**Hand-over after the visit to the rental firm**

They rent equipment to makers of power supplies, sensors and filters. They want 120 floor-standing gantry machines a year that meter, mix and pour two-part epoxy or polyurethane. Hirers are often new to the work. Machines move every few weeks and come back dirty.

**Work**
- Pouring area 600 x 600 mm, with 100 mm of height travel.
- 500 mm/s across and 100 mm/s vertically.
- Trays up to 700 x 700 mm and 50 kg, with parts up to 80 mm high.
- Besides its own head, the machine carries 5 kg at the nozzle.
- The bead lies within 0.5 mm of its programmed path.
- 10 g/s at 5:1 with 5,000 cP material. Ratios run from 1:1 to 10:1 by volume.
- At least 20 litres of resin, which settles if left alone, and 10 litres of hardener. Both must be free of air.

**Moving and siting**
- It rolls lengthways through a goods door 1.4 m wide and 2.3 m high, into a lift 1.8 m long.
- At most 450 kg empty, for the van's tail lift.
- Shop floors are uneven, and it must stand firm on them.
- Supplies: a 220 V, 10 A socket and air at 0.6 MPa.

**Hard use**
- Glue will be spilt and will set. It must not reach the guides or the mains parts.
- A hirer must be able to clear hardened mixed glue by hand in five minutes.
- Resin and hardener refills must be impossible to swap.
- An emergency stop or a power cut must end the pour, and the head must not drop.
- Their own fitters do the repairs with ordinary keys.

**Money**
They will pay about EUR 15,000 a machine, which leaves us about EUR 9,500 to build it. Processes and suppliers are open.

## Design

**1. What has to move**

I budget 13.5 kg for the bridge, 5.4 kg for the carriage and 4.5 kg for the head. With the 5 kg payload, Y moves 28.4 kg, X 14.9 kg and Z 9.5 kg. The nozzle hangs 171 mm ahead of the X rails, so tipping matters more than weight.

**2. The tray stands still**

A moving table would sweep 700 + 600 = 1,300 mm. That leaves 100 mm of the 1.4 m door for frame and doors, and the motor would also have to accelerate the 50 kg tray. So the table is fixed, and a bridge runs on two portals with a 779 mm bay between them. Tanks and console stand to the right, because full tanks on the bridge would more than double its mass.

The table is 1.5 mm stainless on 5 mm steel, over three 40 x 40 x 2 tubes. If one tube took all 500 N over 1,097 mm, it would see 137 N m / 3,470 mm³ = 39.5 MPa, against 235 MPa for S235, and sag 0.9 mm.

**3. One motor for both ends of the bridge**

Driving one end lets the bridge skew. Two motors cost more and can lose step separately. One stepper turns a 12 mm cross shaft with a belt in each portal. With 100 N shared evenly, the far belt lags by 0.03 mm through the shaft's twist.

- Pulleys give 72 mm a turn, so 500 mm/s is 417 rpm.
- The motor's 2.5 N m at 11.46 mm radius is 218 N. I rate it at 100 N, which gives 100 / 28.4 = 3.5 m/s².
- The clamps' grooves grip the belt teeth on both flanks, against lost motion. Their screws have 0.9 mm of play each way, so the bridge can be squared wherever the teeth fall.
- Two 160 N/mm buffers meet an overrun. They give 5.4 mm at full speed with the motor still pushing at 200 N.

**4. A stiff bridge**

An 8 mm plate alone would sag about 7 mm under the loaded carriage. A 60 x 80 x 8 aluminium tube on that plate brings the beam's own sag to 0.02 mm.

Both X rails lie in one milled seat, 60 mm apart. The overhang makes about 18 N m, or 0.3 kN a rail, against 4.61 kN for each of four blocks. The X motor's 1.9 N m gives 166 N. Rated at 80 N, it accelerates 14.9 kg at 5.4 m/s².

**5. A head that cannot drop**

A vertical belt would let the head fall if it broke. Z has a ball screw of 10 mm lead, in a pair of angular contact bearings. It needs 9.5 x 9.81 = 93 N, and the drive is rated at 300 N. A spring-applied brake of 0.5 N m sits on the screw itself and holds 2π x 0.5 / 0.010 = 314 N, even with the motor belt broken. The weight alone puts about 0.3 kN on each of the two Z blocks, against 2.84 kN.

**6. The glues meet only in a throw-away tube**

A static mixer relies on flow, which is poor at 10:1 and in small pours. A 100 W motor drives a bladed element at up to 2,000 rpm in a disposable 13 mm tube. Tube and element come off together after a knurled nut and a thumb screw are undone by hand.

Resin and hardener have separate passages through manifold and nose, so while the shaft's seal holds, mixed glue can set only in the tube, in its nozzle and at the nose's end. Solvent, then air, flushes that end. Air shuts each needle with π/4 x 20² x 0.5 MPa = 157 N.

**7. Metering and tanks**

Gear pumps of 6 and 2.4 cm³ a turn have a stepper each, so their speeds set the ratio. I estimate 2.0 MPa at the rated pour. Pump A then needs 6 cm³ x 2.0 MPa / 2π = 1.9 N m, or 2.4 N m with losses, against 4 N m rated. Pressure switches stop both pumps at 2.5 MPa, before the relief valves open at 3 MPa and spoil the ratio.

Each pump stands under its tank. Filled to the upper float, the tanks hold 22 and 11.7 litres. Tank A has a stirrer, and both are degassed by vacuum. Tank A's 8 mm lid, taken as a plain plate, sees about 47 MPa under full vacuum. Refill couplings are DN9 for resin and DN7, keyed, for hardener. Ring nuts would let a hirer open a lid by hand and pour in the wrong glue, so four security nuts hold each lid, and only the rental firm's fitters get their key.

**8. Hoses above, cables in chains**

The glue hoses need bends of R100, and the cable chains turn at 52 mm. So the hoses cross from a mast in a free arch, and the X and Z motors' cables use the chains. The arch has 1,265 mm of hose where the front left corner takes 1,225 mm. More slack would make the arch taller when the head is near the mast.

**9. A cabinet without dies**

At 120 a year and EUR 9,500, press tools would not pay back. The frame is sawn, welded steel tube, with laser-cut and folded skins. The rail seats are milled after welding, because welding pulls the frame. Covers leave only a 14 mm slot for the 8 mm bridge plate. The electrics have a lidded box of their own.

**10. Stopping**

Both stop buttons open one safety relay. It cuts the drive supply and the valve outputs, so the needles shut and the brake closes. A power cut does the same.

Hands can reach the bridge, which pushes with up to 200 N, through the open front and over the portals, which end 1.2 m up. Clear screens too high to reach over must close it in, with a front door whose switch opens the same relay. On the right they must run behind the console and outside the tanks, because the glue hoses sweep across that portal. Until then, keeping hands off the bridge is missed. The screens' height and fixing and the door's way of opening have to be worked out.

**Making**
- Tube: sawn, drilled in a jig, MIG welded, powder-coated.
- Sheet: laser-cut and folded. Stainless where glue lands, coated or galvanised steel elsewhere.
- Tanks: 304, rolled and TIG welded. The flange's groove for the lid's O-ring is milled afterwards.
- Axis and head blocks: 6061, milled. The head's are anodised. Bridge beam and pump brackets: 6063 tube.
- Needles, nose and mixer shaft: 303, turned. Valve seats: PEEK.
- Bought: rails, ball screw, belts, motors, pumps, cylinders, valves, controls, castors and feet.

**Assembly and service**
1. Weld and coat the frame, then set its rivet nuts.
2. Fit the electrical box, pumps, feet, castors and table.
3. Fit Y rails, cross shaft, motor and belts.
4. Build the bridge on the bench, set it on its blocks and square it at the clamps.
5. Add Z unit, head, covers and chains.
6. Fit air parts, mast, tanks and console. Lay the hoses and hang the doors.

The Z unit lifts off whole and two dowels relocate it. Drip trays slide out at the side doors.

**Check**
- Travel 600 x 600 x 100 mm: met by the guides: the rails less their blocks leave 636, 626 and 104 mm. The hose's 40 mm to spare at the front left corner is to be tested.
- Speeds: met on the force sums: Y reaches 500 mm/s within 36 mm, and Z has 300 N for 93 N.
- Trays: met, with 779 mm of width and 1,000 mm of depth to the motor box's foot. Parts: met, the nozzle rises 105 mm above the table.
- 50 kg on the table: met by the sum above. 5 kg at the nozzle: met on two bars, which reach from the head plate to 10 mm above the nozzle's tip and have holes for the load. Hung on the tip itself it would be missed. At 5.4 m/s² it pulls 27 N sideways, 93 mm below the mixing tube's plastic neck, which makes about 59 MPa there. On the bars, the plate's 42 x 8 mm tongue sees 6.5 N m / 448 mm³ fore and aft and 6.3 N m / 2,352 mm³ sideways, together 17 MPa. Tripled at a screw hole, it stays under 6061-T6's 97 MPa in fatigue. Six screws free the bars when the nozzle must dip between tall parts.
- Bead within 0.5 mm: to be tested. A full motor step is 72 / 200 = 0.36 mm, so the drivers are set to eight steps in each, or 0.045 mm. With 5 kg on its bars, the head bends by about 0.3 mm while Y accelerates. The motor's lag at 100 N adds about 0.11 mm. Belt stretch has to be added, and the acceleration lowered if 0.5 mm is passed.
- 10 g/s: to be tested, since the pressure is an estimate. Ratios: met by pump speeds, 18 to 100 rpm at 10 g/s against 150 rpm. The pumps' slip is to be tested.
- 20 and 10 litres: met, 22 and 11.7. Freedom from air: to be tested. Settling: to be tested with the stirrer running. Polyurethane: missed, as its hardener sets with moisture and tank B's air is only filtered. It needs a dryer.
- Door and lift: met, 1.22 m deep and 1.62 m long with fittings. The screens must keep it under 1.4 and 1.8 m. Height is about 2.0 m with the head near the mast: to be tested.
- 450 kg: the budget is 330 kg and the pieces add up nearer 374 kg. That leaves 76 kg for what is still missing, mostly screens and front door: to be weighed with them.
- Uneven floors: met by four screw feet, which reach 25 mm further down. The castors hang 5.5 mm clear until the feet are wound up. A raised door sill needs a ramp. If the bottom rails stopped their screws, the feet would clear the floor by only 7.5 mm and, as they stand outside the castors, strike most ramps. Holes in the rails let the screws rise into the legs, so the feet clear the floor by 50 mm. A ramp of 1 in 5 takes 41 mm of that.
- Supplies: met, 1,100 W / 220 V = 5 A, or 8.3 A at a power factor of 0.6, and the air parts take 0.6 MPa.
- Spilt glue: to be tested. Clearing by hand in five minutes: to be tested.
- Swapped refills: met at the couplings by their sizes, and at the lids by nuts that turn only with the fitters' key. Missed at the fill valves, whose hoses have like union nuts that a spanner undoes: they must differ and be shut away.
- Stop and power cut: met while air is on, missed without it. Resin at 3 MPa then lifts a needle with 85 N, so the cylinders need closing springs stronger than that. The springs' seat, room and stiffness have to be worked out. Air opens a needle with π/4 x (20² - 8²) x 0.5 MPa = 132 N, and whether that still lifts it against its spring is to be tested. Ordinary keys: met for everything that is screwed on but the lids' nuts, which have a key of their own: the buyer has to be asked about it. The bearings need a press, so they come as spares ready pressed, with their blocks and shafts.
- EUR 9,500: not costed, so quotes are needed before release. Steppers, the single Y motor and die-free sheet work serve it.

Weak spots still open: lost steps go unseen until the next homing, so the axis motors need encoders, and the hose has only 40 mm to spare at one corner, so a longer one or another place for the mast has to be worked out. That the needles need air to stay shut I don't accept.

Not yet in the model that follows:
- Needed before release: screens and front door with its switch, needle springs, air dryer, fill valve unions, encoders, longer glue hoses or another place for the mast.

design.py (build123d, millimetres) builds the pieces and their assembly, and ends with product, the parts list, where each made piece names the folder of its shop programs. Part 1 of 6:

FILE: design.py
"""Gantry two-component potting machine: 600 x 600 x 100 of travel, two metering pumps, dynamic mixing head."""
import math
from collections import Counter
from dataclasses import dataclass, replace
from itertools import product as every

from build123d import *


UP, DOWN, RIGHT, LEFT, BACK, FRONT = (Vector(v) for v in ((0, 0, 1), (0, 0, -1), (1, 0, 0), (-1, 0, 0), (0, 1, 0), (0, -1, 0)))
CUT = Mode.SUBTRACT
HERE = Location()


def pair(half, middle=0):
    return (middle - half, middle + half)


def grid(*axes):
    """Every point that the given x, y and z values make."""
    return [Vector(p) for p in every(*(a if isinstance(a, (tuple, list, range)) else (a,) for a in axes))]


def at(point, way=UP, x=None):
    """The place whose z axis points along way."""
    return Location(Plane(origin=point, z_dir=way, x_dir=x or (BACK if abs(way.X) > 0.9 else RIGHT)))


def spot(place, *point):
    return (place * Pos(*point)).position


def heading(place, way):
    return spot(place, way) - place.position


@dataclass
class Screws:
    """Like screws: their heads, or the nuts of studs, bear at the points and face along way; grip is the thickness that they clamp."""
    kind: str
    d: float
    length: float
    grip: float
    way: Vector
    points: list

    def moved(self, *places):
        return replace(self, way=heading(places[0], self.way), points=[spot(place, p) for place in places for p in self.points])

    def __getitem__(self, some):
        return replace(self, points=self.points[some])


# ---- Standard sizes
G18, G14, G38, G12, G34 = 9.73, 13.16, 16.66, 20.96, 26.44  # ISO 228 pipe threads
PITCH = {3: 0.5, 4: 0.7, 5: 0.8, 6: 1, 8: 1.25, 16: 2, G18: 0.907, G14: 1.337, G38: 1.337, G12: 1.814, G34: 1.814}
CLEARANCE = {3: 3.4, 4: 4.5, 5: 5.5, 6: 6.6}
CAP_HEAD = {3: 5.5, 4: 7, 5: 8.5, 6: 10, 8: 13}
HOSE_BORE = {G14: 8, G38: 12, G34: 19}  # the vent, fill and suction hoses, by their valves' threads
CORD, GLAND_DEPTH = 1.5, 1.2  # the head's O-rings, and the room that squeezes them by a fifth
CLINCH = {3: (4.2, 6.3, 1.5), 4: (5.4, 7.9, 2), 5: (6.4, 8.7, 2)}  # self-clinching nuts: hole, body and its height
RIVET_NUT = {4: (6.1, 8.5, 4.5), 5: (7.1, 9.5, 5.5)}  # rivet nuts as set: hole, depth and the thread at the far end
RIVET_NUT_HOLE, RIVET_NUT_FLANGE, RIVET_NUT_HEAD = RIVET_NUT[5][0], 10, 1  # M5 with a flat head
POST_WAY, BEAM_WAY, SENSOR_WAY, CABLE_WAY, BUNDLE_WAY, CONSOLE_WAY, GLAND_HOLE = 28, 16, 7, 22, 32, 60, 16.5  # holes for grommets, and for M16 glands
BUTTON_HOLE = 22.3  # IEC 60947-5-1 size 22
NEMA23_SIDE, NEMA23_HOLES, NEMA23_PILOT = 56.4, pair(47.14 / 2), 38.1
NEMA34_SIDE, NEMA34_HOLES, NEMA34_PILOT = 86, pair(69.6 / 2), 73
LEAD_IN, N7, K7 = 0.5, -0.02, -0.01  # a bearing seat lies so much under the ring: N7 in aluminium, K7 in steel
PULLEY_TEETH, BELT_PITCH = 24, 3  # HTD 3M
BELT_LEAD = PULLEY_TEETH * BELT_PITCH
PULLEY_R, PULLEY_LENGTH, PULLEY_HUB, PULLEY_MID = 11.1, 20.2, 7.5, 13.85
BELT_W, BELT_T = 9, 1.2
GROOVE_W, GROOVE_DEPTH = 1.6, 1.4  # a clamp's grooves squeeze the HTD 3M teeth on both flanks
CLAMP_TEETH = [(k - 2.5) * BELT_PITCH for k in range(6)]  # each clamp has grooves for six teeth
BELT_OUT = 17  # from a motor's flange to the middle of its belt
IDLER_W = 14

# ---- Cabinet: the origin is its front left corner, on the floor
W, D = 1550, 1180
BASE_Z, TABLE_Z = 110, 780
SHEET, TUBE, WALL = 1.5, 40, 2
EDGE_BREAK = 0.3  # the panels' cut edges are brushed to this before folding
EDGE, MID = SHEET + TUBE, SHEET + TUBE / 2  # inner face and middle of a tube behind a skin
SILL_Z, TOP_Z = BASE_Z + TUBE, TABLE_Z - SHEET
LOW_Z, HIGH_Z, UNDER_Z = BASE_Z + TUBE / 2, TOP_Z - TUBE / 2, TOP_Z - TUBE
HEADER_Z = 640
TURNED = Location((W, D, 0), (0, 0, 180))  # takes a piece of the front to the rear
PORTAL, GANTRY_W, PORTAL_Z, PORTAL_R, PORTAL_NOSE = 113, 1005, 1197, 50, 60
PORTAL_TUBE, PORTAL_WALL = PORTAL - 2 * SHEET, 3
LEDGE_T, LEDGE_Y = 3, PORTAL_NOSE + 8  # a strip under each portal's nose takes its cover's front screws
LEDGES = [Location((x, LEDGE_Y, PORTAL_Z - SHEET - LEDGE_T / 2), (0, turn, 0)) for x, turn in ((0, 0), (GANTRY_W, 180))]
BAY_X, BAY_W = GANTRY_W / 2, GANTRY_W - 2 * PORTAL
BEAM_Z = 1070
BEAM_TOP = BEAM_Z + TUBE
SLOT_Y, SLOT_Z = 155, (1143, 1157)  # the bridge passes through this slot in each portal
GUARD_Y, GUARD_GAP = 225, 4  # beside the idler the slot is too narrow for a finger
BACKING_T, BEARER_X = 5, (112, BAY_X, 893)
PANE_T, PANE_HOLE = 5, 6.5  # the holes leave the acrylic room to grow
LEFT_WINDOW, RIGHT_WINDOW, REAR_WINDOW = (62, D - 62), (EDGE, 1030), (130, 775)
FOOT_IN, CASTOR_AT, CORNER_T = 24, (165, 42), 8
FLOOR_LAP = 8  # the floor lies on the frame all round
CASTOR_DROP, CASTOR_TRAIL, WHEEL_D, WHEEL_W = 64, 24, 65, 30
CORNERS = [(0, 0, 1, 1), (W, 0, -1, 1), (W, D, -1, -1), (0, D, 1, -1)]
DOOR_T, DOOR_DEPTH, DOOR_GAP, PIVOT_IN, PULL_IN, CATCH_IN = 1.2, 20, 2.5, 32, 51, 31
PULL_BODY, PIVOT_D, PIVOT_H = (32, 96), 8, 4
SIDE_DOOR_Y = 393
FRONT_OPENING, SIDE_OPENING = (W - TUBE) / 2 - EDGE, (D - EDGE - SIDE_DOOR_Y - TUBE) / 2
SIDE_MULLION_Y = (SIDE_DOOR_Y - TUBE / 2, SIDE_DOOR_Y + SIDE_OPENING + TUBE / 2)
LEGS = [Vector(x + sx * MID, y + sy * MID, SILL_Z) for x, y, sx, sy in CORNERS]
MULLIONS, SIDE_LEGS = grid(W / 2, (MID, D - MID), SILL_Z), grid(W - MID, SIDE_MULLION_Y, SILL_Z)
STRIP_X, STRIP_Z, STRIP_SIZE, STRIP_DEPTH, BUTTON_PITCH = 735, 708, (326, 50), 15, 58
STRIP = at((STRIP_X, STRIP_DEPTH, STRIP_Z), FRONT)
STRIP_BUTTONS = grid([k * BUTTON_PITCH for k in range(-2, 3)], 0, SHEET)
FAN, FAN_HOLES, FAN_T, GUARD_WIRE = at((W, 198, 569), RIGHT), pair(105 / 2), 25, 1.6  # 120 mm fan; it blows out, and the air enters round the doors
RECESS_Y, RECESS_Z, RECESS_SIZE, RECESS_DEPTH = 198, 304, (253, 200), 80
RECESS = at((W - RECESS_DEPTH, RECESS_Y, RECESS_Z), RIGHT)
REGULATOR_AT, REGULATOR_OUT = Pos(-55, 45, 0), 24
REGULATOR_PORTS, UNION_OUT = [at(way * 20 + UP * REGULATOR_OUT, way) for way in (LEFT, RIGHT)], 15
RECESS_HOSES = grid((-112, 30), 45, 0)
GLAND, PLUG = at((0, 200, 470), LEFT), Pos(300, 1000, 0)
HOLDER, PENDANT_GLAND = at((0, 170, 590), UP, LEFT), at((0, 260, 470), LEFT)
MAIN_SWITCH, SWITCH_D = at((0, 340, 600), LEFT, FRONT), 48
VACUUM_OUTLET, POT_OUTLET, AIR_INLET, *FILL_PORTS = (at((x, D, 709), BACK) for x in (600, 950, 1060, 1150, 1440))


@dataclass
class Door:
    name: str
    piece: str
    jamb: Vector  # the foot of the hinge side of its opening
    toward: Vector
    outward: Vector
    opening: float
    top: float
    rails: tuple  # the copies that its pivots stand in

    @property
    def pivot(self):
        return self.jamb + self.toward * (DOOR_GAP + PIVOT_IN) - self.outward * (DOOR_DEPTH / 2)

    @property
    def pivots(self):
        return (self.pivot, UP), (self.pivot + UP * (self.top - SILL_Z), DOWN)

    @property
    def catch(self):
        return at(self.jamb + self.toward * (self.opening - 110) - self.outward * CATCH_IN, UP, UP.cross(self.outward))


DOORS = [
    Door("front left door", "Wide door", Vector(EDGE, 0, SILL_Z), RIGHT, FRONT, FRONT_OPENING, HEADER_Z, ("Bottom rail-1", "Door header-1")),
    Door("front right door", "Wide door", Vector(W - EDGE, 0, SILL_Z), LEFT, FRONT, FRONT_OPENING, HEADER_Z, ("Bottom rail-1", "Door header-1")),
    Door("near side door", "Side door", Vector(W, SIDE_DOOR_Y, SILL_Z), BACK, RIGHT, SIDE_OPENING, UNDER_Z, ("Side bottom rail-1", "Side top rail-1")),
    Door("far side door", "Side door", Vector(W, D - EDGE, SILL_Z), FRONT, RIGHT, SIDE_OPENING, UNDER_Z, ("Side bottom rail-1", "Side top rail-1")),
    Door("rear left door", "Wide door", Vector(EDGE, D, SILL_Z), RIGHT, BACK, FRONT_OPENING, HEADER_Z, ("Bottom rail-2", "Door header-2")),
    Door("rear right door", "Wide door", Vector(W - EDGE, D, SILL_Z), LEFT, BACK, FRONT_OPENING, HEADER_Z, ("Bottom rail-2", "Door header-2")),
]
FRONT_DOORS, SIDE_DOORS = DOORS[:2], DOORS[2:4]

# ---- Console
CONSOLE_X, CONSOLE_D, CONSOLE_KNEE, CONSOLE_TOP = (1007, W), 255, 888, 1028
CONSOLE_RUN = CONSOLE_TOP - CONSOLE_KNEE  # the face slopes 45 degrees
SLOPE = (FRONT + UP).normalized()
SCREEN, CONTROLLER, BLANK = (at((x, CONSOLE_RUN / 2, CONSOLE_KNEE + CONSOLE_RUN / 2), SLOPE) for x in (1186, 1385, 1483))
CONSOLE_ROW, CONSOLE_FEET = 196, (CONSOLE_X[0] + 56, W - 56)
CONSOLE_BUTTONS = grid([1120 + k * BUTTON_PITCH for k in (-1, 0, 1)], CONSOLE_ROW, CONSOLE_TOP)
TOWER, METER = (Pos(x, CONSOLE_ROW, CONSOLE_TOP) for x in (1278, 1388))
LENS_Z, LENS_H = (192, 256, 320), 58
STIRRER_LEAD = Vector(1330, CONSOLE_D, 950)

# ---- Y axis, inside the portals; x values are the left side's
Y_RANGE = (-600, 0)
Y_RAIL_X, Y_BELT_X, Y_RAIL_MID, Y_RAIL_LENGTH = 45, 82, 623, 760
SEAT_W, SEAT_T, Y_BLOCK_H = 25, 8, 28
RAIL_W, RAIL_EDGE = 15, 2  # each X and Y rail is pushed against a milled edge of this height
BRIDGE_UNDER = BEAM_TOP + SEAT_T + Y_BLOCK_H
Y_SHAFT_Y, Y_IDLER_Y, Y_SHAFT_Z = 1100, 167, BRIDGE_UNDER - BELT_T - PULLEY_R
Y_SHAFT_UP = Y_SHAFT_Z - BEAM_TOP
Y_SHOULDER, Y_JOURNAL = BAY_X - 70, 9  # from the shaft's middle; beyond each shoulder
Y_MOTOR_X, Y_MOTOR_DROP = GANTRY_W - PORTAL + SHEET, 114
Y_MOTOR = at((Y_MOTOR_X, Y_SHAFT_Y, Y_SHAFT_Z - Y_MOTOR_DROP), LEFT, FRONT)
Y_SHAFT = at((BAY_X, Y_SHAFT_Y, Y_SHAFT_Z), RIGHT, UP)
Y_PULLEYS = [(Y_BELT_X - BAY_X, -1), (Y_MOTOR_X - BELT_OUT - BAY_X, 1), (BAY_X - Y_BELT_X, 1)]  # each belt's place on the shaft, and the way from hub to teeth
Y_SEATS = [at((x, Y_RAIL_MID, BEAM_TOP + SEAT_T), UP, BACK) for x in (Y_RAIL_X, GANTRY_W - Y_RAIL_X)]
Y_BEARINGS = [at((BAY_X - s * Y_SHOULDER, Y_SHAFT_Y, Y_SHAFT_Z), RIGHT * s, BACK * s) for s in (1, -1)]
Y_IDLERS = [at((BAY_X - s * (BAY_X - Y_BELT_X + IDLER_W / 2), Y_IDLER_Y, BEAM_TOP), UP, RIGHT * s) for s in (1, -1)]
Y_SENSOR = at((GANTRY_W - 95, 925, BEAM_TOP), UP, BACK)
# Two buffers of 160 N/mm meet each overrun end on. At 500 mm/s, with payload and peak drive, they give 5.4 on Y and 3.9 on X; the head has 9 of room behind them.
BUFFER_D, BUFFER_H, BUFFER_STUD, BUFFER_GAP = 15, 15, 6, 3
STOP_L, STOP_H = 30, 43
BOX_X, BOX_Y, BOX_TOP, SHAFT_COVER_Y = 785, 1020, 1104, 1055
TABLE_HOLE = Vector(830, 1090, TABLE_Z)

# ---- Bridge: the origin is the middle of the beam's front face
X_RANGE = (-100, 500)
BASE_T, BEAM_H, BEAM_DEPTH, BEAM_WALL, BEAM_X = 8, 80, 60, 8, pair(385)
BEAM_FACE, BEAM_REAR = BEAM_WALL - RAIL_EDGE, BEAM_DEPTH - RAIL_EDGE  # what milling leaves of the front wall, and of the depth
BRIDGE_Y, BRIDGE_Z = 896, BRIDGE_UNDER + BASE_T + BEAM_H / 2
BRIDGE = Pos(BAY_X, BRIDGE_Y, BRIDGE_Z)
BASE_TOP, BASE_Y = -BEAM_H / 2, (-38, 92)
BASE_UNDER = BASE_TOP - BASE_T
Y_BLOCKS = [at(p, UP, BACK) for p in grid(pair(BAY_X - Y_RAIL_X), (-4, 58), BASE_UNDER - Y_BLOCK_H)]
Y_BUFFERS = [(grid(pair(BAY_X - Y_RAIL_X), y, BASE_TOP - BASE_T / 2), way) for y, way in zip(BASE_Y, (FRONT, BACK))]
Y_STOP_FACE = (Y_RANGE[1] - Y_RANGE[0] + BASE_Y[1] - BASE_Y[0]) / 2 + BUFFER_H + BUFFER_GAP  # from the rail's middle
Y_STOPS = [Pos(x, 0, 0) for x in pair(Y_STOP_FACE + STOP_L / 2)]
Y_CLAMPS = [Pos(p) for p in grid(pair(BAY_X - Y_BELT_X), 24, BASE_UNDER)]
Y_CLAMP_HOLE, Y_CLAMP_WASHER_T = 5.8, 1.6  # the bridge is squared in the play of these holes, wherever the belts' teeth lie
X_RAIL_Z, X_RAIL_LENGTH, X_BLOCK_H, X_BLOCK_X = pair(30), 730, 16, pair(31)
X_SEAT_W = 2 * X_RAIL_Z[1] + RAIL_W
X_RAILS = [at((0, 0, z), FRONT) for z in X_RAIL_Z]
X_MOTOR_X, X_IDLER_X, X_TAKE_UP, X_PLATE_T, IDLER_NUT_T = 357, -369, 3, 4, 5
X_MOTOR_Y, X_PULLEY_WAY = BEAM_FACE + X_PLATE_T, 28
X_WINDOW, X_WINDOW_H, X_WINDOW_R = X_MOTOR_X - 31, 60, 5.5  # the motor comes in through the beam's rear wall
X_MOTOR = at((X_MOTOR_X, X_MOTOR_Y, 0), FRONT)
BUFFER_POST_X, BUFFER_POST_W, X_BUFFER_Y, X_BUFFER_Z = 376, 16, -23, 21.5
BUFFER_POSTS = [Location((x, 0, 0), (0, turn, 0)) for x in pair(BUFFER_POST_X) for turn in (0, 180)]
X_BUFFERS = [(grid(-way.X * (BUFFER_POST_X - BUFFER_POST_W / 2), X_BUFFER_Y, pair(X_BUFFER_Z)), way) for way in (LEFT, RIGHT)]
X_SENSOR = at((-338, 0, 0), FRONT)
X_SENSOR_WAY = (-305, 280)  # its lead runs inside the beam between these holes
COVER_HALF, COVER_FRONT, COVER_TOP, COVER_REAR, COVER_SPACER = 387.5, -38, 49.5, 122, 8
COVER_SLOT = (-28, -14)
COVER_HOLE = Vector(366, 103, COVER_TOP)
COVER_SEAM = -200  # the front cover is two lengths, and each comes off with the carriage run to the other
COVER_POST, COVER_POST_H = Pos(COVER_SEAM, COVER_FRONT + SHEET, BASE_TOP), COVER_TOP - SHEET - BASE_TOP

# ---- Carriage: the origin is on the ball screw, at the top plate's underside
Z_RANGE, Z_LEAD = (-10, 90), 10
HEAD_X, Z_SCREW_Y, CARRIAGE_Z = 303, 808, 1248
CARRIAGE = Pos(HEAD_X, Z_SCREW_Y, CARRIAGE_Z)
SADDLE, SADDLE_T, SADDLE_TOP = Pos(0, BRIDGE_Y - X_BLOCK_H - Z_SCREW_Y, BRIDGE_Z - CARRIAGE_Z), 10, CARRIAGE_Z - BRIDGE_Z
CARRIAGE_W, TOP_T, TOP_Y = 100, 18, (-22, 167)
Z_BEARING_W, Z_BEARING_PROUD = 8, 0.3  # the pair of 7000 bearings stands out of its seat, so the retainer clamps the outer rings
Z_PAIR_TOP = TOP_T + Z_BEARING_PROUD
Z_SHOULDER = Z_PAIR_TOP - 2 * Z_BEARING_W
RETAINER_T = 3
DOWELS, DOWEL_D, DOWEL_SLIP, DOWEL_L, DOWEL_IN = grid(pair(45), SADDLE.position.Y - SADDLE_T / 2, 0), 4, 4.02, 10, 5
CLAMP_W, JAW_DEPTH, JAW_PLATE_W, JAW_PLATE_T, JAW_HEEL = 30, 14, 18, 4.5, (0.2, 4.2)
Z_BASE_Y, Z_BASE_H, Z_FOOT_T = (38, 48), 182, 10
Z_RAIL, Z_RAIL_LENGTH, Z_BLOCK_H = at((0, Z_BASE_Y[0], -90.5), FRONT, UP), 175, 13
SLIDE_Y, SLIDE_Z, Z_BLOCK_Z = (17, 25), (-166, -94), (-148, -112)
NUT_Z, EAR_X, EAR_Y = (-156, -126), pair(35), -30
Z_MOTOR_Y, Z_STANDOFF, Z_PLATE_T = 133.5, 25, 6
Z_PLATE_TOP = TOP_T + Z_STANDOFF + Z_PLATE_T
Z_MOTOR = at((0, Z_MOTOR_Y, Z_PLATE_TOP), DOWN, LEFT)
Z_SENSOR = at((32, Z_BASE_Y[0], -40), FRONT, UP)
Z_SENSOR_HOLE = Vector(32, 32, TOP_T)
HOOD_Y, HOOD_UNDER, HOOD_FRONT_TOP, HOOD_REAR_TOP, HOOD_R = (-28, 172), -194, 89, 125, 10

# ---- Cable chains: each origin lies under its loop, and x points away from its fixed end
CHAIN_PITCH, CHAIN_H, CHAIN_R, CHAIN_LOW = 20, 16, 52, 11
CHAIN_HIGH = CHAIN_LOW + 2 * CHAIN_R
CHAIN_TOP = CHAIN_HIGH + CHAIN_H / 2
CHAIN_X, CHAIN_RISE_Y, BRACKET_T = 928, 80, 3


@dataclass
class Chain:
    place: Location
    width: float
    lying: float
    tail: float
    upper: float

    @property
    def fixed(self):
        return Screws("Button", 3, 5, 2, UP, grid(10 - self.lying, pair(6), 2)).moved(self.place)

    @property
    def towed(self):
        return Screws("Button", 3, 6, BRACKET_T, UP, grid(10 - self.upper, pair(6), CHAIN_TOP + BRACKET_T)).moved(self.place)


Y_CHAIN = Chain(at((CHAIN_X, 1080, PORTAL_Z), UP, BACK), 44, 960, 20, 180)
X_CHAIN = Chain(at((HEAD_X - 108, BRIDGE_Y + COVER_HOLE.Y, BRIDGE_Z + COVER_TOP), UP, LEFT), 32, 620, 100, 100)

# ---- Mixing head: the origin is on the nozzle, at the manifold's underside
NOZZLE_Y, HEAD_Z = 725, 1030
HEAD = Pos(HEAD_X, NOZZLE_Y, HEAD_Z)
PLATE_Y, PLATE_W, PLATE_TOP, TONGUE_W, HOLDER_Z = (45, 53), 96, 200, 42, (-135, -125)
LOAD_BAR_T, LOAD_BAR_FRONT, LOAD_BAR_L, LOAD_BAR_Z, LOAD_BAR_PITCH = 6, 26, 220, -115, 50  # two bars on the plate's tongue carry a load at the nozzle
LOAD_BARS = [Location((s * TONGUE_W / 2, 0, LOAD_BAR_Z), (0, 90 - 90 * s, 0)) for s in (1, -1)]
MANIFOLD_W, MANIFOLD_D, MANIFOLD_H, PASSAGE, PASSAGE_Z = 128, 48, 22, 4.2, 10
OUTLETS, GALLERY_D, PLUG_D, PLUG_DEPTH, SHAFT_WAY, WEEP_D = pair(8), 6.8, 8, 10, 6.5, 2.5
GALLERY_DEPTH, OUTLET_DEPTH = MANIFOLD_W / 2 - OUTLETS[1] + 0.5, PASSAGE_Z + 4
SOLVENT_PORT = Vector(-38, MANIFOLD_D / 2, PASSAGE_Z)
STAND_TOP, STAND_ROOM = 100, (32, 88)
MIXER_MOTOR = at((0, 0, STAND_TOP), DOWN, LEFT)
VALVE_X, VALVE_W, VALVE_H, INLET_Z, SEAT_D, SEAT_H = 48, 32, 48, 26, 12, 7
VALVE_BORE, SEAT_CONE, SEAT_GROOVE, FACE_GLAND_D = 10, 5.8, (3, 5), 16
TAPER_ANGLE, TAPER_L, TAPER_R = 20, 1.3, 0.3  # ISO 3601-2 lead-in for the seat's O-ring, with both edges rounded
TAPER_MOUTH = SEAT_D / 2 + TAPER_L * math.tan(math.radians(TAPER_ANGLE))
SEAT_BORE = [(FACE_GLAND_D / 2, 0), (FACE_GLAND_D / 2, GLAND_DEPTH), (TAPER_MOUTH, GLAND_DEPTH, TAPER_R), (SEAT_D / 2, GLAND_DEPTH + TAPER_L, TAPER_R), (SEAT_D / 2, SEAT_H)]
VALVES = [Location((s * VALVE_X, 0, MANIFOLD_H), (0, 0, 90 - 90 * s)) for s in (-1, 1)]
GLAND_T, POST_H, CYLINDER_W, CYLINDER_H, ROD_OUT, VALVE_LIFT = 2, 25, 34, 34.5, 9.5, 4  # the stroke of 5 has 1 left at the seat
CYLINDER_Z, CYLINDER_PORTS = VALVE_H + GLAND_T + POST_H, (8, 27)
NEEDLE_TOP = CYLINDER_Z - ROD_OUT
INLET_LEAN, AIR_TEES, TEE_REACH = Rot(-30, 0, 0), [Vector(5, -24, 250), Vector(-6, -13, 258)], 16
HOSE_CLIPS, CLIP_EYE = [at((s * 36, PLATE_Y[0], 186), FRONT, heading(Rot(0, -20 * s, 0), RIGHT * s)) for s in (-1, 1)], Vector(11, 0, 6.5)
NOSE_PILOT, NOSE_TOP, NOSE_RECESS, NOSE_END, NOZZLE_TIP = 28, 2.9, 3, -23, -235
PORT_GLAND_D, PORT_GLAND_DEPTH = 7.5, GLAND_DEPTH - (NOSE_RECESS - NOSE_TOP)  # an O-ring 4.5 x 1.5 round each passage seals the nose to the manifold
SEAL_D, SEAL_H = 9, 3  # the shaft seal lies flush in the nose's end, where the flush washes it
BELL_D, BELL_Z, BELL_GROOVE, TUBE_TIP = 25, (-27.5, -16), (-21, -19), (-150, -142)  # the mixing tube's mouth, its O-ring and its threaded outlet
SLEEVE_D, SLEEVE_Z, SPINDLE_BEARINGS, SLEEVE_BORES = 24, (18, 43), (19, 35), (15, 19 + K7)  # two 626 bearings
SLEEVE_FLOOR = SPINDLE_BEARINGS[1] + 6
SLEEVE_PROFILE = [(SLEEVE_D / 2 + over, z) for over, z in ((-LEAD_IN, SLEEVE_Z[0]), (-0.02, SLEEVE_Z[0] + LEAD_IN), (-0.02, MANIFOLD_H), (0.015, MANIFOLD_H + 1), (0.015, STAND_ROOM[0]), (1, STAND_ROOM[0]), (1, SLEEVE_Z[1]))]
MIXER_SHAFT_D, MIXER_SHAFT_Z, MIXER_COUPLING_Z = 5.97, (-36, 76), 77.5
NEEDLE_TIP = SEAT_H - SEAT_CONE / 2 + 1  # its 90 degree cone beds in the seat's: 157 N on 12.6 mm2
TOMMY_Z, NEEDLE_NECK, NEEDLE_END = NEEDLE_TOP - 4, (NEEDLE_TOP, NEEDLE_TOP + 1.5), NEEDLE_TOP + 7
NEEDLE_PROFILE = [(1, NEEDLE_TIP), (3, NEEDLE_TIP + 2), (3, NEEDLE_TOP), (2, NEEDLE_TOP), (2, NEEDLE_END - 0.5), (1.5, NEEDLE_END)]
SEAT_PROFILE = [(SEAT_D / 2 - 0.02, 0), (SEAT_D / 2 - 0.02, SEAT_H - LEAD_IN), (SEAT_D / 2 - 0.3, SEAT_H)]
MIXER_SHAFT_PROFILE = [(2.5, MIXER_SHAFT_Z[0]), (MIXER_SHAFT_D / 2, MIXER_SHAFT_Z[0] + 1), (MIXER_SHAFT_D / 2, MIXER_SHAFT_Z[1] - 1), (2.5, MIXER_SHAFT_Z[1])]
NOSE_THREAD, NOSE_PITCH, NOSE_ROOT, NOSE_RELIEF = 30, 1.5, 27.5, (-9, -6)
NOSE_PROFILE = [(BELL_D / 2 - LEAD_IN, NOSE_END), (BELL_D / 2 - 0.05, NOSE_END + 0.8), (BELL_D / 2 - 0.05, BELL_Z[1]), (NOSE_ROOT / 2, BELL_Z[1]), (NOSE_THREAD / 2, BELL_Z[1] + 1.25),
                (NOSE_THREAD / 2, NOSE_RELIEF[1]), (MANIFOLD_D / 2, NOSE_RELIEF[1]), (MANIFOLD_D / 2, 0)]
PILOT_PROFILE = [(NOSE_PILOT / 2 - 0.02, 0), (NOSE_PILOT / 2 - 0.02, NOSE_TOP - 0.3), (NOSE_PILOT / 2 - 0.3, NOSE_TOP)]
NUT_PROFILE, NUT_BORES = [(15.5, -30), (17.5, -28), (17.5, -9.5), (17, -9)], [(22, -30), (NOSE_THREAD - NOSE_PITCH, BELL_Z[0]), (NOSE_THREAD, -18)]

# ---- Tanks: each origin is on the tank's axis, at the deck's top
TANK_WALL, LID_T, TANK_Z = 4, 8, (-300, 105)  # the wall, which bears 3 kN at each pair of lugs
TANK_BOTTOM_T, BOSS_T, TANK_RIM, FLANGE_T = 6, 10, 25, 8
GASKET_CORD, GASKET_GROOVE, GASKET_DEPTH = 5, (2.5, 9), 4  # the lid's O-ring; its groove lies so far outside the shell
BAND_T, BAND_H = 2, 20
LID_Z = TANK_Z[1] + 2.5  # the flange stands above the shell's end, for the weld, and the lid is drawn down onto it
LID_TOP = LID_Z + LID_T
SWING_OUT, SWING_Z, SWING_LENGTH, FORK_W, LUG_T = 17, 55, 70, 24, 6
FOOT_OUT, TANK_FOOT_T, RISER_H = 28, 4, 55
STIRRER_PAD_T, STIRRER_END, STIRRER_JOINT, STIRRER_SEAL_H = 14, -280, 85, 5
FLOATS = (-335, -75)  # low and high level, under the lid


@dataclass
class Tank:
    name: str
    x: float
    y: float
    r: float
    ports: dict
    hose_hole: tuple
    air_turn: float  # the way that its air elbow points
    air_way: tuple = ()  # where its air hose lies

    @property
    def place(self):
        return Pos(self.x, self.y, TABLE_Z)

    @property
    def gasket(self):
        return 2 * (self.r + GASKET_GROOVE[0])

    @property
    def feet(self):
        return [Rot(0, 0, a) * Pos(self.r, 0, 0) for a in (0, 180, 90, 270)]

    @property
    def swings(self):
        return [Rot(0, 0, a) * Pos(self.r + SWING_OUT, 0, SWING_Z) for a in range(38, 360, 90)]

    @property
    def pump(self):
        """Its inlet lies plumb under the tank's outlet."""
        return Pos(self.x - PUMP_HALF - PUMP_PORT, self.y, SILL_Z + SHEET)


TANK_A = Tank("A", 1274, 484, 150, {"fill": (27, 115), "vent": (112, 36), "relief": (60, -95), "air": (-95, 60), "float": (-80, -70)}, (1150, 740), 200)
TANK_B = Tank("B", 1315, 970, 110, {"fill": (48, 24), "vent": (-55, 25), "relief": (-50, -52), "air": (-12, 62), "float": (30, -55)}, (1418, 1076), -65,
              ((1150, 695, 784), (1340, 685, 784), (1410, 750, 784), (1365, 850, 960)))
TANKS = (TANK_A, TANK_B)
SOLVENT, SOLVENT_R, SOLVENT_H, SOLVENT_WALL, SOLVENT_BASE_T = Pos(BEARER_X[2], 980, SILL_Z + SHEET), 65, 250, 2, 6
VACUUM, TRAP, TRAP_H, EXHAUST = Pos(BAY_X, 900, SILL_Z + SHEET), Pos(0, -45, 135), 50, Vector(0, 5, 122)
PUMP_UP, PUMP_HALF, PUMP_PORT, PUMP_PILOT = 65, 39, 45, NEMA34_PILOT + 0.05
PUMP_TUBE, PUMP_BRACKET_T = (80, 120), 10  # the bracket is a length of this tube, faced on both sides
PUMP_WALL, PUMP_X = PUMP_BRACKET_T + PUMP_HALF - PUMP_TUBE[0] / 2, sum(tank.pump.position.X for tank in TANKS) / 2
TRAY_SIZE = (162, 265, 20)  # EN 631, GN 1/4
MAST, MAST_D, MAST_TOP, MAST_BASE_H = Pos(1024, 715, TABLE_Z), 16, 1560, 30
DECK_BEARER_Y = [y for tank in TANKS for y in pair(tank.r + FOOT_OUT + 4, tank.y)]
BUNDLE_X, BUNDLE_Y, ARCH_Z, ARCH_R = 1047, 722, 1570, 215
BUNDLE_HOLE = Vector(1060, BUNDLE_Y, TABLE_Z)
ARCH_END = ((313, 1375, 165), (HEAD_X, 1315, 180))  # x, z and the angle turned, where the hoses come down on the head
WRAP_FROM, WRAP_R, WRAP_PITCH = 900, 13.5, 48
TIE_Z, FILL_TOP, FILL_DROP = range(330, 751, 70), 1055, 105
CONSOLE_HOLE, SERVICE_HOLE = Vector(1300, 150, TABLE_Z), Vector(1090, 770, TABLE_Z)

# ---- Electrics: the backplate is a box, shut by two screwed lids
BACKPLATE_Y, BACKPLATE_T, BACKPLATE_SIZE, PANEL_DEPTH, PANEL_LIP = 520, SHEET, (820, 520), 120, 20
PANEL = at((BAY_X, BACKPLATE_Y - BACKPLATE_T, 440), FRONT)
PANEL_WAYS = grid(BACKPLATE_SIZE[0] / 2, (-232, -89, 95, 232), 30)  # a grommet in the right wall for each loom
PANEL_GLANDS = [at((-p.X, p.Y, p.Z), LEFT) for p in PANEL_WAYS[2:]]  # for the pendant and the mains
PANEL_LIDS = [Pos(x, 0, PANEL_DEPTH) for x in pair(BACKPLATE_SIZE[0] / 4)]
DIN_RAIL, DIN_LENGTH, DIN_H = Pos(-155, 170, 0), 440, 7.5  # EN 60715, 35 x 7.5
RAIL_UNITS = {"Breaker": (-185, 36, 80, 68), "Contactor": (-120, 45, 78, 82), "Safety relay": (-70, 45, 99, 105), "Vacuum relay": (-34, 18, 80, 66), "PLC": (45, 130, 90, 75), "Terminal row": (168, 90, 48, 42)}  # x, w, h, d
PLATE_UNITS = {  # w, h, d and where each copy stands
    "Axis driver": (34, 104, 76, [(-200, 0), (-130, 0), (-60, 0)]),
    "Pump driver": (52, 130, 97, [(30, 5), (120, 5)]),
    "Mixer driver": (60, 96, 30, [(220, 0)]),
    "Motion card": (160, 100, 30, [(165, 170)]),
    "Drive supply": (215, 115, 50, [(-270, -170)]),
    "Logic supply": (159, 97, 30, [(-40, -170)]),
}
BOARD, BOARD_SIZE, BOARD_T, BOARD_STANDOFF = Pos(190, -170, 0), (176, 70), 1.6, 12 - BACKPLATE_T
BOARD_OUTPUTS, BOARD_INPUTS, BOARD_ROW = (-68, -50, -32, -14, 14, 32, 50, 68), (-55, 40), 28  # the terminals along its lower and its upper edge

# ---- Air valves, on a plate of their own just inside the rear left door
VALVE_PLATE_SIZE = (300, 420)
VALVE_PLATE = at((W / 2, D - EDGE - VALVE_PLATE_SIZE[0] / 2, SILL_Z + SHEET + VALVE_PLATE_SIZE[1] / 2), LEFT, FRONT)
VALVE_ISLAND, ISLAND_COILS = Pos(-20, 130, 0), grid(range(-48, 49, 24), 66, 42)
ISLAND_PORTS = dict(zip(("tank A", "tank B", "vacuum", "supply", "pot", "purge", "open", "shut"), grid(range(-56, 57, 16), -38, 13)))
CATCH_POTS, CATCH_PORTS = [Pos(x, -45, 0) for x in (-100, -10)], grid(pair(14), 28, 42)
CATCH_MOUTH, CATCH_NECK, CATCH_NECK_L = Vector(0, -20, CATCH_PORTS[0].Z), 42, 10

# ---- Screws: those on the bridge, the carriage and the head, all set screws and the ball screw's nut get medium threadlocker
CASTOR_SCREWS = Screws("Cap", 6, 10, 2.5, DOWN, grid(pair(32), pair(23), -2.5))
CATCH_SCREWS = Screws("Button", 4, 12, 3, UP, grid(pair(18), 0, 3))
PIVOT_SCREW = Screws("Button", 5, 16, PIVOT_H, UP, grid(0, 0, PIVOT_H))
BACKING_SCREWS = Screws("Countersunk", 5, 16, BACKING_T, UP, grid(BEARER_X, (150, D - 250), TOP_Z))
TABLE_SCREWS = Screws("Button", 4, 10, SHEET, UP, grid((130, GANTRY_W - 130), (14, D - 28), TABLE_Z))
TABLE_EDGE_SCREWS = Screws("Button", 4, 6, SHEET, UP, grid(pair(BAY_W / 2 - 8, BAY_X), 74, TABLE_Z))
SILLS = [Pos(0, D / 2, TOP_Z), Location((GANTRY_W, D / 2, TOP_Z), (0, 0, 180))]
SILL_SCREWS = Screws("Button", 4, 10, SHEET, UP, grid(MID, (-400, 0, 400), SHEET))
DECK_SCREWS = Screws("Button", 4, 10, SHEET, UP, grid(W - MID, (350, 810, 1110), TABLE_Z) + grid((1100, 1450), D - MID, TABLE_Z))
LEFT_PANE_STUDS = Screws("Stud", 4, 12, PANE_T, RIGHT, grid(SHEET + PANE_T, (52, D - 52), (820, 1030)))
RIGHT_PANE_STUDS = Screws("Stud", 4, 12, PANE_T, LEFT, grid(GANTRY_W - SHEET - PANE_T, (120, 540, 960), 793) + grid(GANTRY_W - SHEET - PANE_T, 1042, 1030))
REAR_PANE_STUDS = Screws("Stud", 4, 12, PANE_T, FRONT, grid((122, 783), D - SHEET - PANE_T, (820, 1030)))
BEAM_COVER_SCREWS = [Screws("Button", 3, 6, SHEET, UP, grid(x, (LEDGE_Y, 440, 800, 1160), PORTAL_Z)) for x in (12, GANTRY_W - 12)]
LEDGE_SCREWS = Screws("Button", 3, 6, SHEET, UP, grid((PORTAL / 2, *pair(BAY_W / 2 + 11, BAY_X)), LEDGE_Y, PORTAL_Z))
SHAFT_COVER_SCREWS = Screws("Button", 3, 6, SHEET, UP, grid((150, BAY_X, GANTRY_W - 150), D - 12, PORTAL_Z))
BOX_SCREWS = Screws("Button", 4, 8, 2 * SHEET, UP, grid(BOX_X - 11, (1045, 1100), TABLE_Z + SHEET) + grid(865, BOX_Y - 11, TABLE_Z + SHEET))
STRIP_SCREWS = Screws("Button", 3, 5, SHEET, UP, grid(pair(150), 0, SHEET))
FAN_SCREWS = Screws("Button", 4, 35, GUARD_WIRE + SHEET, UP, grid(FAN_HOLES, FAN_HOLES, GUARD_WIRE))
REGULATOR_SCREWS = Screws("Button", 3, 5, 2, UP, grid(pair(26), 32, 2))
HOLDER_SCREWS = Screws("Button", 3, 5, SHEET, RIGHT, grid(SHEET, pair(40), 75))
SWITCH_SCREWS = Screws("Button", 3, 8, 5, UP, grid(pair(24), pair(24), 5))
CONSOLE_SCREWS = Screws("Cap", 5, 8, SHEET, DOWN, grid(CONSOLE_FEET, (70, 210), TOP_Z))
CONSOLE_BACK_SCREWS = Screws("Button", 3, 6, SHEET, BACK, grid((CONSOLE_X[0] + 12, W - 12), CONSOLE_D, (810, 1000)))
CONTROLLER_SCREWS = Screws("Button", 3, 6, 3, UP, grid(0, pair(46), 3))
SCREEN_CLAMPS = [Location((s * 86, 0, -30), (0, 0, 90 - 90 * s)) for s in (1, -1)]
SCREEN_CLAMP_SCREWS = Screws("Cap", 4, 8, 2, DOWN, grid(0, 0, -2))
TOWER_SCREWS = Screws("Button", 3, 8, 5, UP, [spot(Rot(0, 0, a), 28, 0, 5) for a in (30, 150, 270)])
Y_RAIL_SCREWS = Screws("Cap", 4, 16, 9.7, UP, grid(range(-360, 361, 60), 0, 9.7))
Y_BLOCK_SCREWS = Screws("Cap", 4, 12, BASE_T, UP, grid(pair(13), pair(13), Y_BLOCK_H + BASE_T))
Y_STOP_SCREWS = Screws("Cap", 5, 50, STOP_H, UP, grid(pair(8), 0, STOP_H))
Y_BEARING_SCREWS = Screws("Cap", 5, 50, 41, BACK, grid(pair(21), 41 - Y_SHAFT_UP, -7))
Y_IDLER_SCREWS = Screws("Cap", 5, 20, 9, UP, grid(-10, pair(26), 9))  # on washers
IDLER_AXLE = Screws("Cap", 5, 20, IDLER_W, UP, grid(0, 0, IDLER_W))
X_IDLER_AXLE = replace(IDLER_AXLE, length=25)
Y_IDLER_AT, X_IDLER_AT = at((0, 0, Y_SHAFT_UP), RIGHT), at((X_IDLER_X, 0, 0), FRONT)
Y_PLATE_SCREWS = Screws("Cap", 5, 20, 8, UP, grid(pair(24), 69, 8))
MOTOR_SCREWS = Screws("Cap", 4, 12, 5, DOWN, grid(NEMA23_HOLES, NEMA23_HOLES, -5))
SENSOR_SCREWS = Screws("Cap", 3, 12, 7, UP, grid(pair(7), 0, 7))
Y_CLAMP_SCREWS = Screws("Cap", 4, 16, BASE_T + Y_CLAMP_WASHER_T, UP, grid(pair(10), pair(14), BASE_T + Y_CLAMP_WASHER_T))
BEAM_SCREWS = Screws("Cap", 5, 16, BASE_T, DOWN, grid((-340, -110, 110, 300), (15, 45), BASE_UNDER))
X_MOTOR_SCREWS = replace(MOTOR_SCREWS, length=14, grip=MOTOR_SCREWS.grip + X_PLATE_T)
X_RAIL_SCREWS = Screws("Cap", 3, 10, 5.5, UP, grid(range(-340, 341, 40), 0, 5.5))
X_BLOCK_SCREWS = Screws("Cap", 3, 8, 4.5, UP, grid(pair(10), pair(12.5), X_BLOCK_H + 4.5))
X_BLOCKS = [at(p, FRONT) for p in grid(X_BLOCK_X, X_BLOCK_H, X_RAIL_Z)]
JAW_SCREWS = Screws("Cap", 3, 10, 4.5, FRONT, grid(pair(11), -4.5, 6.8))
JAW_PLATE_SCREWS = Screws("Cap", 3, 12, JAW_PLATE_T + BELT_T, UP, grid(pair(4.5), 3, PULLEY_R + BELT_T + JAW_PLATE_T))
POST_SCREWS = Screws("Cap", 4, 16, BASE_T, DOWN, grid(pair(6), 4, -BASE_T))
BUFFER_POST_SCREW = Screws("Cap", 5, 35, 29.5, FRONT, grid(0, -29.5, 29))
FRONT_COVER_SCREW = Screws("Button", 3, 8, SHEET, FRONT, grid(0, COVER_FRONT, 19))
SEAM_SCREWS = Screws("Button", 3, 8, SHEET, UP, grid(pair(6), 5, COVER_POST_H + SHEET))
TOP_COVER_SCREWS = Screws("Button", 4, 16, SHEET + COVER_SPACER, UP, grid(range(-350, 311, 220), 12, COVER_TOP))
TOW_SCREWS = Screws("Button", 4, 20, SHEET + COVER_SPACER + BRACKET_T, UP, grid((367, 379), 12, COVER_TOP + BRACKET_T))
SADDLE_SCREWS = Screws("Cap", 5, 20, 12, UP, grid((0, *pair(15), *pair(31)), SADDLE.position.Y - SADDLE_T / 2, 12))
Z_BASE_SCREWS = Screws("Cap", 5, 20, 12, UP, grid(pair(20) + pair(42), sum(Z_BASE_Y) / 2, 12))
Z_FOOT_SCREWS = Screws("Cap", 4, 12, 5, DOWN, grid(pair(30), sum(Z_BASE_Y) / 2, -Z_BASE_H - 5))
Z_RAIL_SCREWS = Screws("Cap", 3, 8, 3.5, UP, grid(range(-75, 76, 25), 0, 3.5))
Z_BLOCKS = [at((0, Z_BASE_Y[0], z), FRONT, UP) for z in Z_BLOCK_Z]
Z_BLOCK_SCREWS = Screws("Cap", 3, 8, 4.8, UP, grid(pair(7.5), pair(10), Z_BLOCK_H + 4.8))
NUT_BLOCK_SCREWS = Screws("Cap", 5, 35, 28, FRONT, grid(pair(20), SLIDE_Y[0] - 28, sum(NUT_Z) / 2))
BALL_NUT_SCREWS = Screws("Cap", 4, 16, 8, UP, [spot(Rot(0, 0, a), 16, 0, NUT_Z[1] + 8) for a in range(45, 360, 90)])
RETAINER_SCREWS = Screws("Button", 3, 8, RETAINER_T + Z_BEARING_PROUD, UP, grid(pair(14), pair(14), Z_PAIR_TOP + RETAINER_T))
Z_PLATE_SCREWS = Screws("Cap", 5, 12, Z_PLATE_T, UP, grid(pair(40), (-5, 155), Z_PLATE_TOP))
BRAKE_SCREWS = Screws("Cap", 3, 25, 20, UP, [spot(Rot(0, 0, a), 19, 0, Z_PLATE_TOP + 20) for a in (90, 210, 330)])
Z_BACK_SCREWS = Screws("Button", 4, 10, BRACKET_T, BACK, grid(pair(25), TOP_Y[1] + BRACKET_T, TOP_T / 2))
CHEEK_SCREWS = [Screws("Button", 3, 8, SHEET, RIGHT * s, grid(s * (CARRIAGE_W / 2 + SHEET), sum(Z_BASE_Y) / 2, (-22, -165))) for s in (1, -1)]
EAR_SCREWS = Screws("Cap", 5, 16, 8, FRONT, grid(EAR_X, EAR_Y - 8, pair(8, sum(NUT_Z) / 2)))
STAND_SCREWS = Screws("Cap", 5, 25, 18, FRONT, grid(pair(17), PLATE_Y[0] - 18, (48, 72)))
MANIFOLD_SCREWS = Screws("Cap", 4, 25, 17, DOWN, grid(pair(25), pair(16), MANIFOLD_H - 17))
NOSE_SCREWS = Screws("Button", 4, 16, 6, DOWN, grid(pair(14), pair(13), -6))
FRONT_PLATE_SCREW = Screws("Button", 5, 12, GLAND_T, FRONT, grid(0, -MANIFOLD_D / 2 - GLAND_T, MANIFOLD_H / 2))
CLIP_SCREW = Screws("Button", 4, 8, SHEET, UP, grid(0, 0, SHEET))
VALVE_SCREWS = Screws("Cap", 4, 25, 17, DOWN, grid(0, pair(13), -17))
CYLINDER_SCREWS = Screws("Cap", 4, 70, GLAND_T + POST_H + CYLINDER_H, UP, grid(pair(12), pair(12), CYLINDER_Z + CYLINDER_H))
TUBE_HOLDER_SCREWS = Screws("Cap", 4, 16, 8, BACK, grid(pair(14), PLATE_Y[1], sum(HOLDER_Z) / 2))
LOAD_BAR_SCREWS = [Screws("Cap", 4, 16, LOAD_BAR_T, RIGHT * s, grid(s * (TONGUE_W / 2 + LOAD_BAR_T), sum(PLATE_Y) / 2, range(LOAD_BAR_Z, 0, LOAD_BAR_PITCH))) for s in (1, -1)]
THUMB_SCREW, THUMB_L = at((8, 0, sum(HOLDER_Z) / 2), RIGHT), 50
TANK_FOOT_SCREWS = Screws("Button", 5, 16, TANK_FOOT_T + SHEET, UP, grid(FOOT_OUT + 4, 0, TANK_FOOT_T))
STIRRER_SCREWS = Screws("Cap", 6, 16, 10, UP, grid(pair(36.8), pair(36.8), 10))  # 90 mm gear motor, 104 bolt circle
PUMP_FOOT_SCREWS = Screws("Cap", 5, 25, PUMP_BRACKET_T + SHEET, UP, grid(pair(10), pair(33), PUMP_BRACKET_T))
PUMP_FACE, PUMP_SIDES = at((PUMP_HALF, 0, PUMP_UP), LEFT, UP), (HERE, Rot(0, 0, 180))
PUMP_FLANGE_SCREWS = Screws("Cap", 6, 20, 10, DOWN, grid(NEMA34_HOLES, NEMA34_HOLES, -10))
PUMP_SCREWS = PUMP_FOOT_SCREWS.moved(*(tank.pump for tank in TANKS))
SOLVENT_SCREWS = Screws("Cap", 5, 20, SOLVENT_BASE_T + SHEET, UP, grid(0, pair(80), SOLVENT_BASE_T))
SOLVENT_TOP = SOLVENT_BASE_T + SOLVENT_H + BOSS_T
SOLVENT_PORTS = {name: Rot(0, 0, 45 + 90 * k) * Pos(44, 0, SOLVENT_TOP) for k, name in enumerate(("vent", "air", "relief", "flush"))}
VACUUM_SCREWS = Screws("Cap", 5, 20, 5 + SHEET, UP, grid(0, pair(95), 5))
MAST_SCREWS = Screws("Cap", 5, 45, MAST_BASE_H + SHEET, UP, grid(0, [y - MAST.position.Y for y in DECK_BEARER_Y[1:3]], MAST_BASE_H))
BACKPLATE_SCREWS = Screws("Button", 5, 12, BACKPLATE_T + RIVET_NUT_HEAD, FRONT, grid(BEARER_X[::2], BACKPLATE_Y - BACKPLATE_T, (200, 620)))
DIN_SCREWS = Screws("Button", 4, 6, 1, UP, grid((-212, -88, 212), 0, 1))
BOARD_SCREWS = Screws("Button", 3, 6, BOARD_T, UP, grid((0, *pair(BOARD_SIZE[0] / 2 - 5)), pair(30), BOARD_T))
PANEL_LID_SCREWS = Screws("Button", 4, 6, DOOR_T, UP, grid(pair(170), pair((BACKPLATE_SIZE[1] + PANEL_LIP) / 2), DOOR_T))
ISLAND_SCREWS = Screws("Button", 4, 8, 4, UP, grid(pair(70), 0, 4))
CATCH_POT_SCREWS = Screws("Button", 4, 8, 4, UP, grid(pair(34), 5, 4))
PANEL_EARTH = Screws("Stud", 4, 12, 1, UP, grid(-360, 20, 1))

FRAME_EARTH = Screws("Stud", 4, 12, 1, UP, grid(955, 400, SILL_Z + SHEET + 1))
DECK_EARTH = Screws("Stud", 4, 12, 1, DOWN, grid(1120, 240, TOP_Z - 1))
CONSOLE_EARTH = Screws("Stud", 4, 12, 1, UP, grid(CONSOLE_FEET, 140, TABLE_Z + SHEET + 1))  # the right one is a spare


def unit_screws(name):
    """The two screws in the ears of a unit on the backplate."""
    return Screws("Button", 4, 8, 4, UP, grid(0, pair(PLATE_UNITS[name][1] / 2 + 6), 4))


UNIT_SCREWS = {name: unit_screws(name).moved(*(Pos(x, y) for x, y in places)) for name, (*_, places) in PLATE_UNITS.items()}
CLINCHED = {  # the screws that each sheet has self-clinching nuts for, and its studs
    "Floor": [FRAME_EARTH],
    "Left skin": [LEFT_PANE_STUDS, BEAM_COVER_SCREWS[0], HOLDER_SCREWS.moved(HOLDER), SWITCH_SCREWS.moved(MAIN_SWITCH)],
    "Portal skin": [RIGHT_PANE_STUDS, BEAM_COVER_SCREWS[1]],
    "Rear skin": [REAR_PANE_STUDS, SHAFT_COVER_SCREWS],
    "Strip pan": [STRIP_SCREWS.moved(Pos(0, 0, SHEET))],
    "Air recess": [REGULATOR_SCREWS.moved(Pos(0, 0, SHEET) * REGULATOR_AT)],
    "Deck": [replace(TANK_FOOT_SCREWS, grip=TANK_FOOT_T).moved(*(tank.place * foot for tank in TANKS for foot in tank.feet[:2])), DECK_EARTH],
    "Right beam cover": [Y_CHAIN.fixed],
    "Bridge top cover": [X_CHAIN.fixed.moved(BRIDGE.inverse())],
    "Console shell": [CONTROLLER_SCREWS.moved(CONTROLLER), TOWER_SCREWS.moved(TOWER)],
    "Console left side": [CONSOLE_SCREWS[:2], CONSOLE_BACK_SCREWS[:2], CONSOLE_EARTH[:1]],
    "Console right side": [CONSOLE_SCREWS[2:], CONSOLE_BACK_SCREWS[2:], CONSOLE_EARTH[1:]],
    "Backplate": [DIN_SCREWS.moved(DIN_RAIL), PANEL_LID_SCREWS.moved(*PANEL_LIDS), *UNIT_SCREWS.values(), PANEL_EARTH],
    "Valve plate": [ISLAND_SCREWS.moved(VALVE_ISLAND), CATCH_POT_SCREWS.moved(*CATCH_POTS)],
}


# ==== Features, used inside BuildPart. A span is (from, to), or one size that is centred on 0.

PLANES = {"x": (Plane.YZ, RIGHT), "y": (Plane.XZ, BACK), "z": (Plane.XY, UP)}


def span(size):
    return tuple(sorted(size)) if isinstance(size, tuple) else pair(size / 2)


def prism(axis, corners, reach, mode=Mode.ADD):
    """An outline across the axis, extruded over reach. A third value rounds its corner."""
    plane, way = PLANES[axis]
    low, high = span(reach)
    with BuildSketch(Plane(way * low, plane.x_dir, plane.z_dir)) as outline:
        Polygon(*(c[:2] for c in corners), align=None)
        for u, v, radius in (c for c in corners if len(c) > 2 and c[2]):
            fillet(outline.vertices().sort_by_distance((u, v, 0))[0], radius)
    extrude(outline.sketch, high - low, dir=way, mode=mode)


def block(x, y, z, mode=Mode.ADD, r=0, axis="z"):
    """A box; r rounds its edges along the axis."""
    spans = {"x": span(x), "y": span(y), "z": span(z)}
    if r:
        reach = spans.pop(axis)
        (u0, u1), (v0, v1) = spans.values()
        prism(axis, [(u0, v0, r), (u1, v0, r), (u1, v1, r), (u0, v1, r)], reach, mode)
    else:
        with Locations(tuple(sum(s) / 2 for s in spans.values())):
            Box(*(high - low for low, high in spans.values()), mode=mode)


def rods(d, points, way, reach, mode=Mode.ADD):
    """A cylinder at each point, over reach along way."""
    low, high = span(reach)
    with Locations(*(at(Vector(p) + way * ((low + high) / 2), way) for p in points)):
        Cylinder(d / 2, high - low, mode=mode)


def disc(d, z, mode=Mode.ADD):
    rods(d, [(0, 0, 0)], UP, z, mode)


def hexagon(flats, z, mode=Mode.ADD):
    corner = flats / math.sqrt(3)
    prism("z", [(corner * math.cos(k * math.pi / 3), corner * math.sin(k * math.pi / 3)) for k in range(6)], z, mode)


def turned(profile, mode=Mode.ADD):
    """A profile of (radius, z), revolved about z. A third value rounds its corner."""
    with BuildSketch(Plane.XZ) as half:
        Polygon(*(c[:2] for c in profile), align=None)
        for r, z, radius in (c for c in profile if len(c) > 2):
            fillet(half.vertices().sort_by_distance((r, z, 0))[0], radius)
    revolve(half.sketch, Axis.Z, mode=mode)


def holes(d, points, way, depth, start=0):
    """Holes in a face that looks along way."""
    rods(d, points, way, (-start - depth, -start), CUT)


def seat(d, point, way, depth):
    """A bore with a lead-in."""
    holes(d, [point], way, depth)
    with Locations(at(Vector(point) - way * (LEAD_IN / 2), way)):
        Cone(d / 2, d / 2 + LEAD_IN, LEAD_IN, mode=CUT)


def blind_threads(d, points, way, depth, start=0):
    """Tapped holes, with the tap drill going on under the thread."""
    holes(d, points, way, depth, start)
    holes(round(d - PITCH[d], 1), points, way, depth + 2 * PITCH[d], start)


def clear(*patterns, sunk=False):
    for s in patterns:
        holes(CLEARANCE[s.d], s.points, s.way, s.grip)
        if sunk:
            rods(CAP_HEAD[s.d] + 1, s.points, s.way, (0, 10), CUT)


def tap(*patterns, wall=None):
    """The threads that screws go into: through a wall of that thickness, or blind."""
    for s in patterns:
        if wall:
            holes(s.d, s.points, s.way, wall, s.grip)
        else:
            blind_threads(s.d, s.points, s.way, s.length - s.grip + 1.5, s.grip)


def clinch_holes(*patterns):
    """For the self-clinching nuts or studs that give a sheet its threads."""
    for s in patterns:
        holes(s.d if s.kind == "Stud" else CLINCH[s.d][0], s.points, s.way, SHEET, s.grip)


def rivet_holes(*patterns, wall=WALL):
    """For the flush rivet nuts that give a tube its threads."""
    for s in patterns:
        for point in under(s):
            seat(RIVET_NUT[s.d][0], point, s.way, wall)


def under(*patterns):
    """Where screws enter the piece that they go into."""
    return [p - s.way * s.grip for s in patterns for p in s.points]


def folded(axis, line, reach, t=SHEET):
    """Sheet folded along a line across the axis; the metal lies left of the line. A third value is that bend's inside radius, else t."""
    points = [Vector(c[0], c[1]) for c in line]
    ways = [(b - a).normalized() for a, b in zip(points, points[1:])]
    near, far = [], []
    for corner, p, before, after in zip(line, points, ways[:1] + ways, ways + ways[-1:]):
        q = p + UP.cross(before + after) * (t / (1 + before.dot(after)))
        r, turn = corner[2] if len(corner) > 2 else t, before.cross(after).Z
        radii = (0, 0) if abs(turn) < 1e-6 else (r + t, r) if turn > 0 else (r, r + t)
        near.append((p.X, p.Y, radii[0]))
        far.append((q.X, q.Y, radii[1]))
    prism(axis, near + far[::-1], reach)


def break_edges(panel, size, t=SHEET):
    """Breaks both sides of a panel's cut edges, all but its round holes; a size of 0 leaves it as the laser does."""
    if size:
        across = lambda edge: abs(edge.length - t) < 0.001
        narrow = lambda face: 2 * face.area < t * face.outer_wire().length
        cut_faces = [face for face in panel.faces() if narrow(face) and any(map(across, face.edges()))]
        rim = [edge for face in cut_faces for edge in face.edges() if not any(e.is_closed for e in face.edges())]
        chamfer([edge for edge, faces in Counter(rim).items() if faces == 1], size)


def pan(w, h, depth, t=SHEET):
    """A tray that stands on z = 0, its four flanges relieved at the corners."""
    for axis, across, along in (("x", h, w), ("y", w, h)):
        folded(axis, [(-across / 2, depth), (-across / 2, 0), (across / 2, 0), (across / 2, depth)], along - 4 * t - 1, t)


def tube(axis, reach, u=0, v=0, size=(TUBE, TUBE), wall=WALL):
    """Rectangular tube along the axis, with its middle at u, v on the other two."""
    for inset, mode in ((0, Mode.ADD), (wall, CUT)):
        spans = [pair(size[0] / 2 - inset, u), pair(size[1] / 2 - inset, v)]
        spans.insert("xyz".index(axis), reach)
        block(*spans, mode, r=2 * wall - inset, axis=axis)


def snowflake(place):
    """A vent of six branched slots, through a sheet."""
    with BuildSketch(Plane(place)) as vent:
        with PolarLocations(23, 6):
            SlotOverall(36, 2.5)
        for side in (1, -1):
            with PolarLocations(28, 6), Locations(Rot(0, 0, 50 * side) * Pos(6, 0)):
                SlotOverall(13, 2.5)
    extrude(vent.sketch, 2 * SHEET, both=True, mode=CUT)


def flat(d, z, depth=0.5):
    """A flat for a set screw, on the +x side of a shaft along z."""
    block((d / 2 - depth, d), d, z, CUT)


# ==== Frame: welded tube

LONG, ACROSS = (SHEET, W - SHEET), (EDGE, D - EDGE)


def pivot_holes(doors, top=False):
    holes(RIVET_NUT_HOLE, [door.pivot + UP * (door.top - SILL_Z) * top for door in doors], DOWN if top else UP, WALL)


def cable_way(top):
    holes(POST_WAY, [(CHAIN_X, MID, top)], UP, TUBE)


def plain_tube(length, **section):
    with BuildPart() as piece:
        tube("z", (0, length), **section)
        rods(4, [(0, 0, length / 2)], BACK, (0, TUBE), CUT)  # vent for welding
    return piece.part


def make_bottom_rail():
    with BuildPart() as rail:
        tube("x", LONG, MID, LOW_Z)
        holes(18, grid((FOOT_IN, W - FOOT_IN), FOOT_IN, BASE_Z), DOWN, TUBE)  # through both walls: the feet's screws rise into the legs
        pivot_holes(FRONT_DOORS)
        rivet_holes(CATCH_SCREWS.moved(*(door.catch for door in FRONT_DOORS)))
    return rail.part


def make_cross_rail():
    return plain_tube(D - 2 * EDGE)


def make_floor_rail():
    with BuildPart() as rail:
        tube("y", ACROSS, 0, LOW_Z)
        for screws, place in ((SOLVENT_SCREWS, SOLVENT), (VACUUM_SCREWS, VACUUM)):
            holes(RIVET_NUT_HOLE, under(screws.moved(Pos(-place.position.X, 0, 0) * place)), UP, WALL)
    return rail.part
